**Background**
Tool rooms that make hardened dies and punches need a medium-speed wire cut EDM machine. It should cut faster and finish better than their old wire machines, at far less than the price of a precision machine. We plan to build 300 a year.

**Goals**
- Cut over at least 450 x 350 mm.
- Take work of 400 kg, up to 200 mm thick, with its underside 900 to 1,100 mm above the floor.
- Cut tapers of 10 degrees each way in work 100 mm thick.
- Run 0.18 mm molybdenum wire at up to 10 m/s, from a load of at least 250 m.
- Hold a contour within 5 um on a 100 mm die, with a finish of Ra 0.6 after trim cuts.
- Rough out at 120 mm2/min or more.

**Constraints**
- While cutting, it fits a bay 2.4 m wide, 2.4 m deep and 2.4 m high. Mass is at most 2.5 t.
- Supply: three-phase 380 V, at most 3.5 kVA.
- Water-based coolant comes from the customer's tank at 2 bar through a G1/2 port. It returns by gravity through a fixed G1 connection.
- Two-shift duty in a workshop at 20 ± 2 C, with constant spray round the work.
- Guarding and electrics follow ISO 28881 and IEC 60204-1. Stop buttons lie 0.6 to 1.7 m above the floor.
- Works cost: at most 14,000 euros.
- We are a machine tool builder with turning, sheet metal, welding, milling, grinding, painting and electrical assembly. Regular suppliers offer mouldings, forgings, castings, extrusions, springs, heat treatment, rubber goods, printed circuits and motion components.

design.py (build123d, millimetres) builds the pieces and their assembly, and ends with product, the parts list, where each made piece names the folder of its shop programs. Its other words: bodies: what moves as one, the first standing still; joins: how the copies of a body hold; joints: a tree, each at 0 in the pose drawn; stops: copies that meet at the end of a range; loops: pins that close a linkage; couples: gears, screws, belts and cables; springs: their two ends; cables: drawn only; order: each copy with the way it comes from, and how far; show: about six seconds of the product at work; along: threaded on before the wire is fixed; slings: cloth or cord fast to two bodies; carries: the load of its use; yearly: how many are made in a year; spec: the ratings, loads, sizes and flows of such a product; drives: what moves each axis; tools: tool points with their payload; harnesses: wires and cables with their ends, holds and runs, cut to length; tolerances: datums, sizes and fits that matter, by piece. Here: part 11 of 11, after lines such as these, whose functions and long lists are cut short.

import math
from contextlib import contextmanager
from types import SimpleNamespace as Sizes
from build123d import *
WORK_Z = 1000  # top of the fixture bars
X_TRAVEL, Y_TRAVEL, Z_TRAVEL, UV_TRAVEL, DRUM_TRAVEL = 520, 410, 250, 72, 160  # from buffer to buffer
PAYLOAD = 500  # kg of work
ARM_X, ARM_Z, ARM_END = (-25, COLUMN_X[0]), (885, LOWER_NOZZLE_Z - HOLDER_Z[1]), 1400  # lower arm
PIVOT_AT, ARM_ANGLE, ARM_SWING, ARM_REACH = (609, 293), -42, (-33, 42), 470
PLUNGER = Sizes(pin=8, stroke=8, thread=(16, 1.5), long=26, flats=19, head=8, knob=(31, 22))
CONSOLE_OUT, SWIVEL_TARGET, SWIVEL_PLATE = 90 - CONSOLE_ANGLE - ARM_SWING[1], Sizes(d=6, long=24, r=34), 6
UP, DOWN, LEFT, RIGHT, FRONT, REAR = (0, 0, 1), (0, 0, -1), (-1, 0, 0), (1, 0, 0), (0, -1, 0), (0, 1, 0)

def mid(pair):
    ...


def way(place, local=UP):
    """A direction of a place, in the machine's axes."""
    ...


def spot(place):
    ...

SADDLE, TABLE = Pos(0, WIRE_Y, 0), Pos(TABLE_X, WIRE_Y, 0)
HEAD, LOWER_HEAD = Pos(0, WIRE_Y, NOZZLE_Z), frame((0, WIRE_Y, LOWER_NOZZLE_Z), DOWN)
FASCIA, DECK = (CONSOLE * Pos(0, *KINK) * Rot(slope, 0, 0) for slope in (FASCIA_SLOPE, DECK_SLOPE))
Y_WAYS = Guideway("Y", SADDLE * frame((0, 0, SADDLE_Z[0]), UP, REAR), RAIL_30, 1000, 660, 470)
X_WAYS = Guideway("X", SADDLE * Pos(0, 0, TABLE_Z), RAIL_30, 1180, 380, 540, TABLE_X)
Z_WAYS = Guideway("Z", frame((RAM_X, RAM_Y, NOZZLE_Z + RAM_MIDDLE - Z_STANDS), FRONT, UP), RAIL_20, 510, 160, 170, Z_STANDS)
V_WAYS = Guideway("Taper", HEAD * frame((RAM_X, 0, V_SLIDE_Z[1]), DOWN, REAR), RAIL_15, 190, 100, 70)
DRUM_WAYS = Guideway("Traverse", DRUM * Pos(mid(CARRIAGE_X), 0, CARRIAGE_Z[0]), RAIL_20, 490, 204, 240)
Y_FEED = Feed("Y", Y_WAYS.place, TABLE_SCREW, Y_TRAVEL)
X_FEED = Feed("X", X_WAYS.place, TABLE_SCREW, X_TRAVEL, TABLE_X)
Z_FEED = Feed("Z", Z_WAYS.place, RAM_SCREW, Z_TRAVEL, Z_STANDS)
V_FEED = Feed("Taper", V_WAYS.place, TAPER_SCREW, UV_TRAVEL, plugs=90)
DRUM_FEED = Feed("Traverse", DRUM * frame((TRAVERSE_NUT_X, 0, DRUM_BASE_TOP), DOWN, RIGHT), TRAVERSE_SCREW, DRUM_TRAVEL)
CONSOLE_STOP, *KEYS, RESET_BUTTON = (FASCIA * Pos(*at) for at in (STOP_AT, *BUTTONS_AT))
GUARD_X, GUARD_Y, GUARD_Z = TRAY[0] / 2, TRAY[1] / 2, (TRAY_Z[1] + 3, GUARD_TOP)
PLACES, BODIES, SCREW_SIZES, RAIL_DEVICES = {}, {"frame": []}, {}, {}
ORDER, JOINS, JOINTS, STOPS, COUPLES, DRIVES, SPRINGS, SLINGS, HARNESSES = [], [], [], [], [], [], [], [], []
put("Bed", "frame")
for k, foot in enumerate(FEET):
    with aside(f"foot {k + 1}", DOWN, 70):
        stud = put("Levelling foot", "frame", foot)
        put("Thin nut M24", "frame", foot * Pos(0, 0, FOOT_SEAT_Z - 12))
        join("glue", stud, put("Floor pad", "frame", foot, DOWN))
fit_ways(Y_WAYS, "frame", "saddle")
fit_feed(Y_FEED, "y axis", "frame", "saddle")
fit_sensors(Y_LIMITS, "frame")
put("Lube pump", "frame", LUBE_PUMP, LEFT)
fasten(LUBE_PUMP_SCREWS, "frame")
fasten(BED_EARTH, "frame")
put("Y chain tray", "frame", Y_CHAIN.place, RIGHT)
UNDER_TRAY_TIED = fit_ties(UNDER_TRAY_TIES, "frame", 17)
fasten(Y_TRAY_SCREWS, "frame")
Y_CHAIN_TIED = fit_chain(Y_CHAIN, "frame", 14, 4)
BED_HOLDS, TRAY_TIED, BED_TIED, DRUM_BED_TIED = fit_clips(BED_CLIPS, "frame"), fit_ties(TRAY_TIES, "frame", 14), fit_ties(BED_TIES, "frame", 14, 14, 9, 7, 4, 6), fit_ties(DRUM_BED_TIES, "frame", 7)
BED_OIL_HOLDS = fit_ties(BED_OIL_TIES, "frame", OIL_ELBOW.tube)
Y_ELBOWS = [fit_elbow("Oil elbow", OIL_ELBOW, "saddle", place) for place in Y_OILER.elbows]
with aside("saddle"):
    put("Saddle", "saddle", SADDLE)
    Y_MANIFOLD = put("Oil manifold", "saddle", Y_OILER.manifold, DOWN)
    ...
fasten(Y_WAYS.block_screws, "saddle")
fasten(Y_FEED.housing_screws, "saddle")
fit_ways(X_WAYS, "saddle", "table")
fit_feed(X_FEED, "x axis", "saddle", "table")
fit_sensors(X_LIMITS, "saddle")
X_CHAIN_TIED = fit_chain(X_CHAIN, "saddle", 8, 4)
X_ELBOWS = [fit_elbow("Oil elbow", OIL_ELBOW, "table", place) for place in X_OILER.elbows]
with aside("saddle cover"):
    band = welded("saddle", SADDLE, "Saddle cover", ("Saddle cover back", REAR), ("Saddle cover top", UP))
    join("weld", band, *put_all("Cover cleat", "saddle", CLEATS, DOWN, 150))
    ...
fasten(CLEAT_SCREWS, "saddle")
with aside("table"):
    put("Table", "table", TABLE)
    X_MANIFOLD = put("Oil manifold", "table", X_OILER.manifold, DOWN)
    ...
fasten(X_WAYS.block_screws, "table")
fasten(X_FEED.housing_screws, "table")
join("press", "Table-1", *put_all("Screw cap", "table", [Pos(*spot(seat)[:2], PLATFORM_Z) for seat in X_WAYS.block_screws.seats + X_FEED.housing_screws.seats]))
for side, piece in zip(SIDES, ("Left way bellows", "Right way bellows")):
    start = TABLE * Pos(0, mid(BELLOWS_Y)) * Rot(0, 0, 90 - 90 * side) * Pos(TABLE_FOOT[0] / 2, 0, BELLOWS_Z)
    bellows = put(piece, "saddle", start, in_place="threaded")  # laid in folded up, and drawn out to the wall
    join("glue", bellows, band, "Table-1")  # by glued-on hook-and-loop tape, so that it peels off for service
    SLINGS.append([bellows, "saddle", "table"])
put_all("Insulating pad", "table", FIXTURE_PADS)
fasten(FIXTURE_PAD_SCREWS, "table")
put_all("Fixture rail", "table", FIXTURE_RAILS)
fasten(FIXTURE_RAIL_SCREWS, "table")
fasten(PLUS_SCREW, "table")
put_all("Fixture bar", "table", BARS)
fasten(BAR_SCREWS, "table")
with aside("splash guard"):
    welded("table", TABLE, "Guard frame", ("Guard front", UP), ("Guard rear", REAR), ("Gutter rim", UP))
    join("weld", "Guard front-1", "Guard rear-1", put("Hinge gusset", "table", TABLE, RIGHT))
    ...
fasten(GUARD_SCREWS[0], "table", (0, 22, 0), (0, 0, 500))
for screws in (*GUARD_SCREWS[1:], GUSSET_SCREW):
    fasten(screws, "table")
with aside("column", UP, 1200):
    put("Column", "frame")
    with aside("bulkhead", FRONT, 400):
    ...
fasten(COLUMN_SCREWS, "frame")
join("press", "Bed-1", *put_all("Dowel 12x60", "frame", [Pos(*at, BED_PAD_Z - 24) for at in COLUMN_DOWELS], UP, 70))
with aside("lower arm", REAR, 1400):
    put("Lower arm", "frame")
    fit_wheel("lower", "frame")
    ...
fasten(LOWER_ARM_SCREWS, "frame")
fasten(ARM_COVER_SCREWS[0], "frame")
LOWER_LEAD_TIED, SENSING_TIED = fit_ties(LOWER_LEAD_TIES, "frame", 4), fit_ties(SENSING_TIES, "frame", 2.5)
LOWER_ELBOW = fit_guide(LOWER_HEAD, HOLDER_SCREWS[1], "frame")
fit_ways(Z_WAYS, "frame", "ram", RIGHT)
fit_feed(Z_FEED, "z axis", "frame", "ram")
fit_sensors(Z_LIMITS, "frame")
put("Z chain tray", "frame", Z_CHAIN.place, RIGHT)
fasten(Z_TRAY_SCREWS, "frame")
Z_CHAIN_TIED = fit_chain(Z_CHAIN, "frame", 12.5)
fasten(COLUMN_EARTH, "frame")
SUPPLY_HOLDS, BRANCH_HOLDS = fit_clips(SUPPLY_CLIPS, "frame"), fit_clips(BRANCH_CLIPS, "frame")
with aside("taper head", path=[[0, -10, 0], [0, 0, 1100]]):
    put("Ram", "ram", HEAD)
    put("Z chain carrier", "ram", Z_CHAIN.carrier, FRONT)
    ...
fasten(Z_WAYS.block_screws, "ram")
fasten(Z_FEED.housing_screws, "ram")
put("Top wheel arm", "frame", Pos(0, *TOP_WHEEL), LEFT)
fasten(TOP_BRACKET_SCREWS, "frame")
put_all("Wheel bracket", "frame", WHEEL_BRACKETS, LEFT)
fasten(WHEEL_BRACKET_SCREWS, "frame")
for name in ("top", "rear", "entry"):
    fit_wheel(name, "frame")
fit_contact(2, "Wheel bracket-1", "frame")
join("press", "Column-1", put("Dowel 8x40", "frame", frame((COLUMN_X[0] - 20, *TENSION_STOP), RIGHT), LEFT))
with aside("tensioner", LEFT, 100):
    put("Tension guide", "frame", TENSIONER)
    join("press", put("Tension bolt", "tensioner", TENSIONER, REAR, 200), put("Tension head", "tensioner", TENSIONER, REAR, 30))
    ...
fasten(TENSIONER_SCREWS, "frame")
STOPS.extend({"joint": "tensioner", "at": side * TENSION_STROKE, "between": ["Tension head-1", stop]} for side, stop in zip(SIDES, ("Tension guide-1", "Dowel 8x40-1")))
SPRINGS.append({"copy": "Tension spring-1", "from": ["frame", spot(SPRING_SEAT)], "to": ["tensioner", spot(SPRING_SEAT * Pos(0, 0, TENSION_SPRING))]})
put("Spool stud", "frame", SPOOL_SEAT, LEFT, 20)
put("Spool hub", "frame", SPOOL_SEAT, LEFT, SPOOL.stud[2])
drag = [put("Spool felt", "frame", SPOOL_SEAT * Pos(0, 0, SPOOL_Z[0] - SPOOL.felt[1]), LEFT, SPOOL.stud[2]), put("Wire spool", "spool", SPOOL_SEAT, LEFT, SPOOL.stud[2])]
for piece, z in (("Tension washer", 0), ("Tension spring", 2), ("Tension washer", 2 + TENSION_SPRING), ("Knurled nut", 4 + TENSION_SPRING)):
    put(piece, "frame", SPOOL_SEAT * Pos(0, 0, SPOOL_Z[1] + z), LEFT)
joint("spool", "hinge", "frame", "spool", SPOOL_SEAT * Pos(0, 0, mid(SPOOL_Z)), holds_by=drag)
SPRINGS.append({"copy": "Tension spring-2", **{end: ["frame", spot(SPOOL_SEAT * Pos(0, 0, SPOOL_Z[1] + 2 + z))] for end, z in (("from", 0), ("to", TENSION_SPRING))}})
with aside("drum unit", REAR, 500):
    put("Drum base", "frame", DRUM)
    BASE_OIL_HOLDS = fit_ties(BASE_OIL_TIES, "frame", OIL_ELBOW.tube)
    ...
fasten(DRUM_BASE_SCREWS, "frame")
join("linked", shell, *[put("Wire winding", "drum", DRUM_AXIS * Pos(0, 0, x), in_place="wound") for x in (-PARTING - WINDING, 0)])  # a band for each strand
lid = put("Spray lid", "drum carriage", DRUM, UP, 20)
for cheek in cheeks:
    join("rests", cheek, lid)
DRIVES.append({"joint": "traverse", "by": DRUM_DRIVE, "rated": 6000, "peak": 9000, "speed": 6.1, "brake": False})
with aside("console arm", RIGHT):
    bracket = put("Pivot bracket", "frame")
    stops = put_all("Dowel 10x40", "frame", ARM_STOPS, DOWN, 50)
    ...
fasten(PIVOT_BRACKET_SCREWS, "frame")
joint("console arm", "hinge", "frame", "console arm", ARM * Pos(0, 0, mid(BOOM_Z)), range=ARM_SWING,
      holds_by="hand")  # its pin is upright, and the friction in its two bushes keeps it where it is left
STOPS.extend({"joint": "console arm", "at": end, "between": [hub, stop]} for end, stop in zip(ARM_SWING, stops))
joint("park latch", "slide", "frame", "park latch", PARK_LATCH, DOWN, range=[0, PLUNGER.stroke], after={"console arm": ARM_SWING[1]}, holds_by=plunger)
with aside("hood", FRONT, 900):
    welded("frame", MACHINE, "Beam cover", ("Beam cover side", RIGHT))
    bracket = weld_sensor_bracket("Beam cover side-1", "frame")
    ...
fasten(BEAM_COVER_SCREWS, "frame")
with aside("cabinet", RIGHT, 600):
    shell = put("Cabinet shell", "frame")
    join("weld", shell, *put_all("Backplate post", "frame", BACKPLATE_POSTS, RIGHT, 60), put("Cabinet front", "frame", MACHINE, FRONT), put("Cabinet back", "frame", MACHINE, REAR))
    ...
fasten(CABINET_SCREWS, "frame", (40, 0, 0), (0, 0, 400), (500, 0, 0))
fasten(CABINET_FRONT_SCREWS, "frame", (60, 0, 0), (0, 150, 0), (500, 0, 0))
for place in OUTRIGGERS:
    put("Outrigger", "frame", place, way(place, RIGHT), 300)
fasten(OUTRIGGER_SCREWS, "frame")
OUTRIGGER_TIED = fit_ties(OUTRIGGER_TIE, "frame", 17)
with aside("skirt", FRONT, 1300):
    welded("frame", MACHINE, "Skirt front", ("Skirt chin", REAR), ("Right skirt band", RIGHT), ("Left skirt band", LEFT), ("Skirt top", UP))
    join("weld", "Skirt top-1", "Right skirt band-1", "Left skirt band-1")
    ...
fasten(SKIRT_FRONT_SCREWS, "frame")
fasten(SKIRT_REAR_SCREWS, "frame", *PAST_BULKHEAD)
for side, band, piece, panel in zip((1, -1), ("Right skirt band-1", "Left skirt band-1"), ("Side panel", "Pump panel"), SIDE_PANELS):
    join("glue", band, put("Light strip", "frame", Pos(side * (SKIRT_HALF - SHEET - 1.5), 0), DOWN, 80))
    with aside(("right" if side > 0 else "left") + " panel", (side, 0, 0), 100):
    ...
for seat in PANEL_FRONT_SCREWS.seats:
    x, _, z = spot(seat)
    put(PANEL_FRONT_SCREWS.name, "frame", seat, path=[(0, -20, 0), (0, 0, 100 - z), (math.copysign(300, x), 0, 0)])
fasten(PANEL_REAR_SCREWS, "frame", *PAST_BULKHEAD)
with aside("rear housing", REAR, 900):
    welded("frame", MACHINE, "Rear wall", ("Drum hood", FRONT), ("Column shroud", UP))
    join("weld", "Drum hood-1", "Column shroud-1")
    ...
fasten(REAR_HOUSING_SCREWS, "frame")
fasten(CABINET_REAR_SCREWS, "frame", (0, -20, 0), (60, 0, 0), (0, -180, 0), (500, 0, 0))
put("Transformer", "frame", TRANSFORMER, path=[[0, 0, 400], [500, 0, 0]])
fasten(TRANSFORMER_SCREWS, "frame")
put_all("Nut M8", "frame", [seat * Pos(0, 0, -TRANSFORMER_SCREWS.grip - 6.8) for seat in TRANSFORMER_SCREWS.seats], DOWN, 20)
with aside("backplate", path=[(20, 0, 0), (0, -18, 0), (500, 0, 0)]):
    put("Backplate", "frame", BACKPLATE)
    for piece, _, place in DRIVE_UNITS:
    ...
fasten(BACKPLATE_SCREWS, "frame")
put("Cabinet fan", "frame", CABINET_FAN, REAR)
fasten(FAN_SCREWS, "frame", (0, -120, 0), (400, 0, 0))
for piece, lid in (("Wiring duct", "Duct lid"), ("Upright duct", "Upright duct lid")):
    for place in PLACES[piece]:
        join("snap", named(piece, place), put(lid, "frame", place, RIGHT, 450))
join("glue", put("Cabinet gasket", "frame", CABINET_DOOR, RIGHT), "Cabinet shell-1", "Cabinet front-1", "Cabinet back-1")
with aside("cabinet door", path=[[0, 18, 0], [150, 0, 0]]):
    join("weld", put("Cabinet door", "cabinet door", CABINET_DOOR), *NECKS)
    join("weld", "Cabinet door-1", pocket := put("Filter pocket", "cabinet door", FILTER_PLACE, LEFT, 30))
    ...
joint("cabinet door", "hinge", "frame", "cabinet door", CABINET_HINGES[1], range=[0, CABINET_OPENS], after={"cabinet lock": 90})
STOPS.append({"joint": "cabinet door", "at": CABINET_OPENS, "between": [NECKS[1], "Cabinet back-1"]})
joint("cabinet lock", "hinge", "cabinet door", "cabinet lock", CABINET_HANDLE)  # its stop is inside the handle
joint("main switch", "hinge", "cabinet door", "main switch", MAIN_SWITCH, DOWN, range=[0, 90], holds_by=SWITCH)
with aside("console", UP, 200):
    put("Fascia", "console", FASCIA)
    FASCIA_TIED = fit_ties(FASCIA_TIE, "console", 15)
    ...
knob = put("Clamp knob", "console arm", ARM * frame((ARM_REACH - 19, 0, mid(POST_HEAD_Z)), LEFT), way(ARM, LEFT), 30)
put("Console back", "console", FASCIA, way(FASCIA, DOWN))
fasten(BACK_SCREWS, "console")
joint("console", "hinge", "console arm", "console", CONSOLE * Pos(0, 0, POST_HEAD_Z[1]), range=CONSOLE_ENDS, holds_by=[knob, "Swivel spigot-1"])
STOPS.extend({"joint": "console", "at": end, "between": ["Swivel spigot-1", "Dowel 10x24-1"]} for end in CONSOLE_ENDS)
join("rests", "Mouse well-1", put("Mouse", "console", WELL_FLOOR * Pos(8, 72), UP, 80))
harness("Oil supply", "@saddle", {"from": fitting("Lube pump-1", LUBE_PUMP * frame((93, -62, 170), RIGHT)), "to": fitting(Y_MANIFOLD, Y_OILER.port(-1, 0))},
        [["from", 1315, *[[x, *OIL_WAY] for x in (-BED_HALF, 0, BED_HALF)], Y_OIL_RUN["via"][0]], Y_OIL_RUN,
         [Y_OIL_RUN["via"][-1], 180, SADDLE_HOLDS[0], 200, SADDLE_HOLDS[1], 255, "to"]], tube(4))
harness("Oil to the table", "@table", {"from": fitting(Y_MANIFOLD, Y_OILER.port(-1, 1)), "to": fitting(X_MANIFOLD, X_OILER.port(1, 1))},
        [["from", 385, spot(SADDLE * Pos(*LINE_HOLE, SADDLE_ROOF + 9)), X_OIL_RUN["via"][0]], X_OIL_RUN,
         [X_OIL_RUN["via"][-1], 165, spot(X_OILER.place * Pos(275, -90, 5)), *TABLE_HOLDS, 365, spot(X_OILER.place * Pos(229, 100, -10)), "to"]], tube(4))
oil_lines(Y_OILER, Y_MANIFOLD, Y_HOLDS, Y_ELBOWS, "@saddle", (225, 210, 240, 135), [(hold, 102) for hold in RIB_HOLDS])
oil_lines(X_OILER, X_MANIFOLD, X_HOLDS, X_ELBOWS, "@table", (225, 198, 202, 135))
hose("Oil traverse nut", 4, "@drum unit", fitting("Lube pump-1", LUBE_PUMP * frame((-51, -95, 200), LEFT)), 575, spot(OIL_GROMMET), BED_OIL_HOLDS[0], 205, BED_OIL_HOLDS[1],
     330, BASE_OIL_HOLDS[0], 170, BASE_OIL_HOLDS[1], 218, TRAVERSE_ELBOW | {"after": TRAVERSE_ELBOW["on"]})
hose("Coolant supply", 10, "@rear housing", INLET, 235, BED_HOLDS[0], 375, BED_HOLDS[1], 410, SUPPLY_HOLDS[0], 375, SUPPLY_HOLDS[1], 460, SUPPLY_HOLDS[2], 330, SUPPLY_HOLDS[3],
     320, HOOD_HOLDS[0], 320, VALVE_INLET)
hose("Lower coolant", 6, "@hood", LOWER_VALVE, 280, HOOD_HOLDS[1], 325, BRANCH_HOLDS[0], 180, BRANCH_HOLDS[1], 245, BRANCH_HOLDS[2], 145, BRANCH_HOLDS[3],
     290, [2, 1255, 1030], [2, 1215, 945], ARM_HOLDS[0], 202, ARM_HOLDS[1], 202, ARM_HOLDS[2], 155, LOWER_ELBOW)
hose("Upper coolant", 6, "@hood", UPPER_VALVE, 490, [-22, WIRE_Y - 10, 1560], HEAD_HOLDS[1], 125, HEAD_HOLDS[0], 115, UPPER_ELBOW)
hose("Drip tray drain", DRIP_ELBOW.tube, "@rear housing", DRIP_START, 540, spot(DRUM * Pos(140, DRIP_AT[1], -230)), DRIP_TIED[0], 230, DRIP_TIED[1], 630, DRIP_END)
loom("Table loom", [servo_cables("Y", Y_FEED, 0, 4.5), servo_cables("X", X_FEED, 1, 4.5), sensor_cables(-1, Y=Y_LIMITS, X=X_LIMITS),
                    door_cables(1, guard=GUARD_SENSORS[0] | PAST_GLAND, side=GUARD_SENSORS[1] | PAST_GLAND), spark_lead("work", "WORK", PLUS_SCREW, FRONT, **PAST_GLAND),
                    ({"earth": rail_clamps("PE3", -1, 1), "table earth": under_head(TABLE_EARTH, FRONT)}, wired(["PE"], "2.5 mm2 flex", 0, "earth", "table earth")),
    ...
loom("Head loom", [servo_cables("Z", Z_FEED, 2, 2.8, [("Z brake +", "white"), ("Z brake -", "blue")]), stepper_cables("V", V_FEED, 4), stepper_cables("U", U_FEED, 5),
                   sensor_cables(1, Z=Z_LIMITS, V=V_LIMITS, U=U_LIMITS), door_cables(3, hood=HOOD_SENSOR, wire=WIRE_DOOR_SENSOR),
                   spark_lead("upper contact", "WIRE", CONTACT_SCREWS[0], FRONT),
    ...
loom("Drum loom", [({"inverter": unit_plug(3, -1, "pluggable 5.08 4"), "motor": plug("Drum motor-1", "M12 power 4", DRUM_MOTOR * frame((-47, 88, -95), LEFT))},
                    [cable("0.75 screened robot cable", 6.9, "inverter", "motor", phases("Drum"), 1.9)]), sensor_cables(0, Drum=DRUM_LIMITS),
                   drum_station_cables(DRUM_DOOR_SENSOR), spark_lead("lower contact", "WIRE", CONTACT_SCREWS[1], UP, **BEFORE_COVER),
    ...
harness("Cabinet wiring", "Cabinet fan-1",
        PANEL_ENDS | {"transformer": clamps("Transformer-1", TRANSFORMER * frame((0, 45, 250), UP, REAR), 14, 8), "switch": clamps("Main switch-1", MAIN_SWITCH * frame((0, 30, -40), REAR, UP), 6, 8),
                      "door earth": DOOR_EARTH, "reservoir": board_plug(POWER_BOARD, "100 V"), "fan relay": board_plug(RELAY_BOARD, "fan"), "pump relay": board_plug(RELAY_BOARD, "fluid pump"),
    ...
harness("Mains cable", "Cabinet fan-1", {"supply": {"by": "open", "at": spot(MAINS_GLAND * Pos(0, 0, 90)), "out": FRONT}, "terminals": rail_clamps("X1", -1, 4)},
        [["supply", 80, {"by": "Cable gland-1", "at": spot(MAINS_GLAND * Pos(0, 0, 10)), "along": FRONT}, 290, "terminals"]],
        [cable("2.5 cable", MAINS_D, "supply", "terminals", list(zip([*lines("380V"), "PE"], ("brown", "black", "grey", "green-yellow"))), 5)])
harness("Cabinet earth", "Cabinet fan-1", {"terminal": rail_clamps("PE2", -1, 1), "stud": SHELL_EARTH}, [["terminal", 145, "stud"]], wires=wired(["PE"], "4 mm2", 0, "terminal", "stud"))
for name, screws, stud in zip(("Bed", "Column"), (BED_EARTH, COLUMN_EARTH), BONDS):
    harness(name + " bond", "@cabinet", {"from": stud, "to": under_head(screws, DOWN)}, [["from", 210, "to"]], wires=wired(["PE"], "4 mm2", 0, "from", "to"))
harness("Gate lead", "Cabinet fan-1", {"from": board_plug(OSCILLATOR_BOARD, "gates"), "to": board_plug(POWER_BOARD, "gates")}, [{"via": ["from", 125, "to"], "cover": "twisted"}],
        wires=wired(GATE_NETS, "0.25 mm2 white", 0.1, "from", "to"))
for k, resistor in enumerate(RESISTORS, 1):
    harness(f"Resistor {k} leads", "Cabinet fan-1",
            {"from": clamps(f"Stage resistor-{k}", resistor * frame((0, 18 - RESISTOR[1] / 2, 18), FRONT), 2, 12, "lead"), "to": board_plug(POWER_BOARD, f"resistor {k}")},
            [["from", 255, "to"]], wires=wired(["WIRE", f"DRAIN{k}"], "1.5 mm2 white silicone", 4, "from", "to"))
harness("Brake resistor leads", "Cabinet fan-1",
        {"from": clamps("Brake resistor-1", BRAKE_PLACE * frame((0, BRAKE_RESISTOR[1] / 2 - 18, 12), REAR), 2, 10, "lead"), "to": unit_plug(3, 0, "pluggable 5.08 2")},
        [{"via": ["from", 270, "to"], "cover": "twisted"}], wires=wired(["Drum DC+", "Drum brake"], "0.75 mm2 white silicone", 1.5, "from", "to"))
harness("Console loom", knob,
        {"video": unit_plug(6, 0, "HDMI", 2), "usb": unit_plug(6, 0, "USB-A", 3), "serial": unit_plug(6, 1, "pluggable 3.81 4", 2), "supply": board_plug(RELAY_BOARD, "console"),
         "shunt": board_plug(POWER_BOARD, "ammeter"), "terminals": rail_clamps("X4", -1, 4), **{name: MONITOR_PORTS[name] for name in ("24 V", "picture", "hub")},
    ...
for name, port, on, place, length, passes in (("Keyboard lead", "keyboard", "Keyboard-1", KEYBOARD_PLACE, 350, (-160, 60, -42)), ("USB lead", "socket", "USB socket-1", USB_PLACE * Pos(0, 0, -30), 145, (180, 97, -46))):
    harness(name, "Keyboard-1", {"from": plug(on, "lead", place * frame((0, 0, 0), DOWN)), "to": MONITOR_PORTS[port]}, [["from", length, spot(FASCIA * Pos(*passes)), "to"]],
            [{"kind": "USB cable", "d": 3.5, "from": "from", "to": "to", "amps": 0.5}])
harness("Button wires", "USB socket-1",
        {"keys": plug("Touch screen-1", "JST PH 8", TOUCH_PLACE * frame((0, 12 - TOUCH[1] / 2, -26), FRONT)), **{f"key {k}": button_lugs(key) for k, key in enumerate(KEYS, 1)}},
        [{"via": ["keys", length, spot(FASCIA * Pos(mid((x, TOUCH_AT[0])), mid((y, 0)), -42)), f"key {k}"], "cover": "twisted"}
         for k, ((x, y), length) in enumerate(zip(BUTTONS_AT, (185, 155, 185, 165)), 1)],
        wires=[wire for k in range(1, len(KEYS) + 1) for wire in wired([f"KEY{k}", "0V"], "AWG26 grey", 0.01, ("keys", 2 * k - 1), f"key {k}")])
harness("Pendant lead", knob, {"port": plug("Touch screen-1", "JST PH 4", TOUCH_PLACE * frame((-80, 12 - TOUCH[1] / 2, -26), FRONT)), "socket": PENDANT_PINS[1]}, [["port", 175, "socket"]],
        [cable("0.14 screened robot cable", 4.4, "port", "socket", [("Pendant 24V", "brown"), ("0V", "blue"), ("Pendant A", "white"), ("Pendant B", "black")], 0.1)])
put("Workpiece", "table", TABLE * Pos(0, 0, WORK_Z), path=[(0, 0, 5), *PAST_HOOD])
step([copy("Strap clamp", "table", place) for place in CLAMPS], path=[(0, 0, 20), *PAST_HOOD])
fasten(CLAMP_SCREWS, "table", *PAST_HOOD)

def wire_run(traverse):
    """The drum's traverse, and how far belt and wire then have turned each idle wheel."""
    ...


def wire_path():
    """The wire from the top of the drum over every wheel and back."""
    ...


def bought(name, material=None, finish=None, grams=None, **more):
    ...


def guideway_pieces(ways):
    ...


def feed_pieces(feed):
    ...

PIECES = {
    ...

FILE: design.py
    **{piece: entry for ways in (Y_WAYS, X_WAYS, Z_WAYS, V_WAYS, DRUM_WAYS) for piece, entry in guideway_pieces(ways).items()},
    **{piece: entry for feed in (Y_FEED, X_FEED, Z_FEED, V_FEED, DRUM_FEED) for piece, entry in feed_pieces(feed).items()},
    **{piece: bought(size) for piece, size in SCREW_SIZES.items()},
}

product = {
    "name": "Medium-speed wire cut EDM machine",
    "yearly": 300,
    "pieces": {name: entry if "bought" in entry else {"folder": name.lower().replace(" ", "_"), **entry} for name, entry in PIECES.items()},
    "bodies": BODIES,
    "joins": JOINS,
    "joints": JOINTS,
    "stops": STOPS,
    "couples": COUPLES,
    "loops": [{"between": ["frame", "seal plate"], "type": "slot", "at": spot(SADDLE * Pos(mid(ARM_X), GUARD_Y, mid(ARM_Z))), "axis": UP, "along": REAR}],  # on the lower arm
    "springs": SPRINGS,
    "slings": SLINGS,
    "drives": DRIVES,
    "tools": [{"on": "Table-1", "at": spot(TABLE * Pos(0, 0, WORK_Z)), "payload_kg": PAYLOAD}],
    "carries": [{"on": ["Fixture bar-1", "Fixture bar-2"], "newtons": 9.8 * PAYLOAD}],
    # Supplies: 3 x 380 V, 4.6 A by the mains cable, the main switch and Q1 to the transformer. From it 3 x 220 V, 6 A (star point earthed) by Q2 and K1
    # to the drives; 3 x 75 V, 7 A by Q3, K2 and the bridge to the power board (100 V, 8 A); from the control winding 220 V, 3 A (N earthed) by Q4,
    # which trips at 30 mA to earth, to the relay board and to G1 (24 V, 10 A, 0V earthed).
    # These are each branch's highest currents; while cutting, the three take about 2.4 kVA together.
    # A stop button, an open door or the drum's overtravel cuts the spark supply and the fluid pump, brakes all drives and then takes their torque off.
    # Table loom: X and Y servos from their drives; four limit sensors to the motion card; both guard door switches to the safety relay K3; the oil
    #   pump by terminals to the relay board; the plus lead from the power board to the fixture; the table's own earth lead.
    # Head loom: Z servo and brake (its drive switches 24 V from K3), U and V steppers from their drives; six limit sensors and the hood display to
    #   the computer; hood and wire door switches to K3; the lamp to the relay board; the minus lead to the upper contact block.
    # Drum loom: drum motor from the inverter; both reversal sensors to the motion card; drum door switch, stop button, winding buttons and
    #   overtravel sensors to K3; the minus lead to the lower contact block, and the broken-wire lead.
    # Console loom: monitor and touch screen to the computer, ammeter to the power board's shunt; stop and reset buttons, both park sensors, the set-up key
    #   and the pendant socket's enabling channels to K3; the console's own earth lead. The socket's hand wheel reports through the touch screen.
    # Cabinet wiring: fan and fluid pump socket from the relay board; the heat sink's thermal switch to K2;
    #   the brake resistor, which takes the drum's energy at each reversal, from the inverter.
    "cables": [{"d": 0.8, "finish": "grey steel", "through": wire_path()}],
    "harnesses": HARNESSES,
    "tolerances": {"together": [["Bed", "Column"]]},  # the dowel holes are reamed through both once the column stands square
    "order": ORDER,
    "show": [{"move": {"guard latch": -90}, "seconds": 0.2},
             {"move": {"guard door": 100, "console arm": ARM_SWING[1], "console": CONSOLE_OUT}, "seconds": 0.7},
             {"move": {"guard door": 0, "park latch": PLUNGER.stroke}, "seconds": 0.4},
             {"move": {"guard latch": 0}, "seconds": 0.2},
             {"move": {"z axis": 120}, "seconds": 0.5},
             {"move": {"z axis": -60, "u axis": -20, "v axis": -20}, "seconds": 0.7},
             {"move": {"x axis": 90, "y axis": -80, "u axis": 0, "v axis": 0}, "seconds": 0.6},
             {"move": {"y axis": 80, "u axis": 20, **wire_run(45)}, "seconds": 1.1, "steady": True},
             {"move": {"x axis": 10, "v axis": 20, **wire_run(-45)}, "seconds": 1.2, "steady": True},
             {"move": {"x axis": 0, "y axis": 0, "u axis": 0, "v axis": 0, **wire_run(0)}, "seconds": 0.8, "steady": True},
             {"move": {"z axis": 0, "park latch": 0}, "seconds": 0.2},
             {"move": {"console arm": 0, "console": 0}, "seconds": 0.4}],
    "spec": {"size": [1980, 2115, 2090],  # over the console and the drain outlet
             "grams": 2160000,
             "volts": 380, "watts": 3000,
             "work": [{"drive": drive["joint"], "by": "motor", "out": drive["joint"], "travel": travel, "newtons": newtons, "rated": drive["rated"]}
                      for drive, travel, newtons in zip(DRIVES, (Y_TRAVEL, X_TRAVEL, Z_TRAVEL, UV_TRAVEL, UV_TRAVEL, DRUM_TRAVEL), (500, 500, 100, 30, 30, 50))],
             "loads": [{"on": f"Fixture bar-{k}", "newtons": 9.8 * PAYLOAD / 2, "way": DOWN} for k in (1, 2)],
             "flows": [{"of": "water", "bar": 2, "in": spot(Pos(Vector(*elbow["at"]) - Vector(*elbow["out"]) * 2)), "out": spot(head * Pos(0, 0, 2)), "bore": 2.5}
                       for head, elbow in ((HEAD, UPPER_ELBOW), (LOWER_HEAD, LOWER_ELBOW))],
             "mates": [["Coolant union-2", "G1/2 port"], ["Drain spout-2", "G1 male"], ["Drum motor-1", "IEC 71 B14 motor"], ["Y rail-1", "rail 30"], ["Z rail-1", "rail 20"],
                       ["Table nut housing-1", "nut housing 25"], ["Z nut housing-1", "nut housing 20"], ["Taper motor bracket-1", "NEMA 17 mount"],
                       ["Table motor-1", "servo 80"], ["Z motor-1", "servo 60"], ["Drum housing-1", "housing seat 6204"], ["Drum shaft-1", "shaft seat 6204"],
                       ["Fascia-1", "22 hole", spot(CONSOLE_STOP), way(FASCIA)]]},
}
